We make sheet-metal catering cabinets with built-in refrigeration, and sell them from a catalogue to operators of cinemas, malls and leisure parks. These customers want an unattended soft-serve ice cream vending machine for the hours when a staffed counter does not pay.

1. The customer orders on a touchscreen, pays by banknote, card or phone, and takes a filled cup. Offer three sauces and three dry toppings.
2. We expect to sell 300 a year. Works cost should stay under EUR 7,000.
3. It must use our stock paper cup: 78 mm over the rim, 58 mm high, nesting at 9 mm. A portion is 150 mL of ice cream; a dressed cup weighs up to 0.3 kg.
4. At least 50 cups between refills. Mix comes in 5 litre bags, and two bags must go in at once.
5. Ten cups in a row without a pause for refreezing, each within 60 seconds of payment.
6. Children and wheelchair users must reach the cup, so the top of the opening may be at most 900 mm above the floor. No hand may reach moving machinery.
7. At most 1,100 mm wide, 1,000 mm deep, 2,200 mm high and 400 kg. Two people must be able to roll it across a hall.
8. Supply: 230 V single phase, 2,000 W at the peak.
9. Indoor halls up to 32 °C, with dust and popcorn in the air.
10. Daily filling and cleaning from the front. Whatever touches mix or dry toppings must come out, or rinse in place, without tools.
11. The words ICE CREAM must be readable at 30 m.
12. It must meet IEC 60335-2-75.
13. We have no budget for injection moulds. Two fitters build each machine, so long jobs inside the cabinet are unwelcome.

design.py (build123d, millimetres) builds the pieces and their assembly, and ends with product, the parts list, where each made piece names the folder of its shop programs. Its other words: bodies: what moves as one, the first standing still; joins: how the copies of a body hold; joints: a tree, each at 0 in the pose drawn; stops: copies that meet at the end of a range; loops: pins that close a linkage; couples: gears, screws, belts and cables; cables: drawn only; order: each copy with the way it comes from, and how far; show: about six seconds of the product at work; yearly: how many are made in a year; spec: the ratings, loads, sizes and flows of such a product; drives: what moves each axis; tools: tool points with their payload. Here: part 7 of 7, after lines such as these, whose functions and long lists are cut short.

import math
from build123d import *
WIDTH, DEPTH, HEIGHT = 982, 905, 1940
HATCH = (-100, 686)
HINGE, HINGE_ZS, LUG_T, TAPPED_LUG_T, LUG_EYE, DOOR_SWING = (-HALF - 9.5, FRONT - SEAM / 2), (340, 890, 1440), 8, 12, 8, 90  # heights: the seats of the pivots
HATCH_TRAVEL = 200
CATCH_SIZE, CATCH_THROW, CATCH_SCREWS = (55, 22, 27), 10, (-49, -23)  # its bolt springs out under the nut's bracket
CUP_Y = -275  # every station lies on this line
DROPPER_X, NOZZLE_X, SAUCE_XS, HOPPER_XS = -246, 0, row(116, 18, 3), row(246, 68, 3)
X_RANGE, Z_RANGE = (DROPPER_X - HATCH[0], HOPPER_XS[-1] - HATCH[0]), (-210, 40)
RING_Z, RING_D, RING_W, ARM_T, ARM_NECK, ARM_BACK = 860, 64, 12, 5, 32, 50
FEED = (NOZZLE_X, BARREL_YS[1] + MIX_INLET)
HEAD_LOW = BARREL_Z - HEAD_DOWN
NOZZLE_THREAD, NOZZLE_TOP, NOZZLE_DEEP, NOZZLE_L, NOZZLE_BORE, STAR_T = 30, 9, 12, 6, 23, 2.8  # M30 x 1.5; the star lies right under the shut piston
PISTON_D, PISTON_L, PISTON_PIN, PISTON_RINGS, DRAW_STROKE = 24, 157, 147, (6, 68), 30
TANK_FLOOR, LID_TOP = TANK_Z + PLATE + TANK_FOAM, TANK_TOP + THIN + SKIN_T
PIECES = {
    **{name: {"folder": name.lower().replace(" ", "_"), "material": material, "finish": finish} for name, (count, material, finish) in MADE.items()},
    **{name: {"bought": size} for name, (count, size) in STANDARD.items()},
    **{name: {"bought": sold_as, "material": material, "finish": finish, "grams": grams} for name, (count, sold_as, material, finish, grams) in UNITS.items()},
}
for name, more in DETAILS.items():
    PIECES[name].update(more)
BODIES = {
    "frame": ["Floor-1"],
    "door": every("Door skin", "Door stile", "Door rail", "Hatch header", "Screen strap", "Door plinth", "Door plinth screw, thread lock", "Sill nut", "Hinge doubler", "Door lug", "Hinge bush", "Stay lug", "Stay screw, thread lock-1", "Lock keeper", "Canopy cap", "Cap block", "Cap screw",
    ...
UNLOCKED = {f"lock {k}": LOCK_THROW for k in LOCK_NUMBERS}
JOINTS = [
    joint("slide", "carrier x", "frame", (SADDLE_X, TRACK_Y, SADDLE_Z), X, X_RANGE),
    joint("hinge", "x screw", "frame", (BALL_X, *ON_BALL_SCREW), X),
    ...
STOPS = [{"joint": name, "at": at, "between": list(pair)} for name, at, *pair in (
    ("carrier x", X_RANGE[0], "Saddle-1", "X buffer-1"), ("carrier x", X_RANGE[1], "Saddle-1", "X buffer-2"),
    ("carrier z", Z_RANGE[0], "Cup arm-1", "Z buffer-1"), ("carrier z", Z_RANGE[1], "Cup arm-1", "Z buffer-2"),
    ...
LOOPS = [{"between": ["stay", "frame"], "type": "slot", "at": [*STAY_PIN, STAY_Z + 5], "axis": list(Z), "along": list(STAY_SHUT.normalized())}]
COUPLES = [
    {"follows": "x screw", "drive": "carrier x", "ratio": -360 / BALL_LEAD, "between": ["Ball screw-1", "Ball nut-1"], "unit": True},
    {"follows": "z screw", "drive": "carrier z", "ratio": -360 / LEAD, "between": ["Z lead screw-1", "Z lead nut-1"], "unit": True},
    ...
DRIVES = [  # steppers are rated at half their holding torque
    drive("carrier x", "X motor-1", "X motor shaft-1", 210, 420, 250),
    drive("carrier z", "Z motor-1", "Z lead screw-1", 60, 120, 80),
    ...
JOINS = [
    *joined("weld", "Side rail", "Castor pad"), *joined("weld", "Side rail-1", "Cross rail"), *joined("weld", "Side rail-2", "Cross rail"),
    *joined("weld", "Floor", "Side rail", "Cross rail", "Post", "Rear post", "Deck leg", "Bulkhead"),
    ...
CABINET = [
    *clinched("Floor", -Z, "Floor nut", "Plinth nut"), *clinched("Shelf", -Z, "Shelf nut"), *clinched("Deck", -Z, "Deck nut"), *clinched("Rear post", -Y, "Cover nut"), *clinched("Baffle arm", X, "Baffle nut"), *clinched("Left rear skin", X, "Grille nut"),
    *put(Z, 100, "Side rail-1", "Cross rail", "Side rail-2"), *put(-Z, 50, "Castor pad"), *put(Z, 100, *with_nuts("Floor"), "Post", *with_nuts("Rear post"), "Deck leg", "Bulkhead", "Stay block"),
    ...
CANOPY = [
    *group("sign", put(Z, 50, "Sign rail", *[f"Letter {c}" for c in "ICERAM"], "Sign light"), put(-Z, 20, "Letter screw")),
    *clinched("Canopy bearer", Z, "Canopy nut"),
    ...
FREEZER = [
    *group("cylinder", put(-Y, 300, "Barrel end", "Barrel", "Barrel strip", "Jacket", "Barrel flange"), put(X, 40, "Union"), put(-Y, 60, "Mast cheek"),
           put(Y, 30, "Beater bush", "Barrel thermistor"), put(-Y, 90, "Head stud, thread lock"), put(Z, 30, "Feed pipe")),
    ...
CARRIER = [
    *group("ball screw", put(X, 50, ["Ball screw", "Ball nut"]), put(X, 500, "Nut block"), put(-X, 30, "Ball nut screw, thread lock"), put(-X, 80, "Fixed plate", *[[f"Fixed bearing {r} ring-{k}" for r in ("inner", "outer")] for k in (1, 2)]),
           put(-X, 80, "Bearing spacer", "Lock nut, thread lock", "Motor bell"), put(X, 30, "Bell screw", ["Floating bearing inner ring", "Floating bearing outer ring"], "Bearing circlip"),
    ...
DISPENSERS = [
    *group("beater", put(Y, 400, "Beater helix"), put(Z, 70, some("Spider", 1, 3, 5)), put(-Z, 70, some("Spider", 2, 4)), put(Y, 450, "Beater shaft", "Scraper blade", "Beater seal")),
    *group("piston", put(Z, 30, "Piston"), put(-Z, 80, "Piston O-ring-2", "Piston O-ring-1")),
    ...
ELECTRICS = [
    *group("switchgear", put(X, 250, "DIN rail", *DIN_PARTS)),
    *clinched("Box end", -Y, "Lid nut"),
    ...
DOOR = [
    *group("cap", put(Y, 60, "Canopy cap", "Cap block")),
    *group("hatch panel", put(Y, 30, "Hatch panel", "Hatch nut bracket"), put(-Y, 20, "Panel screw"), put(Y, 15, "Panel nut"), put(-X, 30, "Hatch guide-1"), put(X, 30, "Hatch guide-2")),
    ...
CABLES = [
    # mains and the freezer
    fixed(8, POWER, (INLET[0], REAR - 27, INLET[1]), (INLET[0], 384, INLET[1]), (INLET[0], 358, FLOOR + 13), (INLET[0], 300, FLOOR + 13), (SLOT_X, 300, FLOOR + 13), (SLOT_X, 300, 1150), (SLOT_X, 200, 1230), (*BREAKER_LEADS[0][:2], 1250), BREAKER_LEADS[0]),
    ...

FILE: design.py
product = {
    "name": "Soft-serve ice cream vending kiosk",
    "yearly": 300,
    "pieces": PIECES,
    "bodies": BODIES,
    "joins": JOINS,
    "joints": JOINTS,
    "stops": STOPS,
    "loops": LOOPS,
    "couples": COUPLES,
    "drives": DRIVES,
    "tools": [{"on": "Cup arm-1", "at": [HATCH[0], CUP_Y, RING_Z], "payload_kg": 0.3}],
    "cables": CABLES,
    "order": CABINET + FREEZER + CARRIER + DISPENSERS + ELECTRICS + CANOPY + DOOR,
    "show": [
        {"move": UNLOCKED, "seconds": 0.2},
        {"move": {"door": DOOR_SWING}, "seconds": 0.9},
        {"move": {"carrier x": X_RANGE[0]}, "seconds": 0.5},
        {"move": {"carrier z": Z_RANGE[1]}, "seconds": 0.2},
        {"move": {"dropper": 360}, "seconds": 0.6},
        {"move": {"carrier z": 0}, "seconds": 0.2},
        {"move": {"carrier x": NOZZLE_X - HATCH[0]}, "seconds": 0.6},
        {"move": {"carrier z": Z_RANGE[1], "draw": DRAW_STROKE, "beater": 360, "fan": 360}, "seconds": 0.6},
        {"move": {"carrier z": 0, "draw": 0, "beater": 720, "fan": 720}, "seconds": 0.6},
        {"move": {"carrier x": SAUCE_XS[1] - HATCH[0], "pump 1": 360, "pump 2": 360, "pump 3": 360}, "seconds": 0.5},
        {"move": {"carrier x": X_RANGE[1], "auger 1": 360, "auger 2": 360, "auger 3": 360}, "seconds": 0.8},
        {"move": {"carrier x": 0}, "seconds": 0.8},
        {"move": {"carrier z": Z_RANGE[0]}, "seconds": 0.6},
        {"move": {"door": 0}, "seconds": 0.8},
        {"move": {**dict.fromkeys(UNLOCKED, 0), "catch": CATCH_THROW}, "seconds": 0.2},
        {"move": {"hatch": HATCH_TRAVEL}, "seconds": 0.8},
    ],
    "spec": {
        "size": [WIDTH, DEPTH, HEIGHT],
        "grams": 350000,
        "volts": 230,
        "watts": 2000,
        "flows": [{"of": "ice cream mix", "bar": 1, "in": [*FEED, TANK_FLOOR - 4], "out": [NOZZLE_X, CUP_Y, HEAD_LOW - NOZZLE_L + 2],
                   "open": {"draw": DRAW_STROKE}, "shut": {"draw": 0}, "bore": 5}],
    },
}
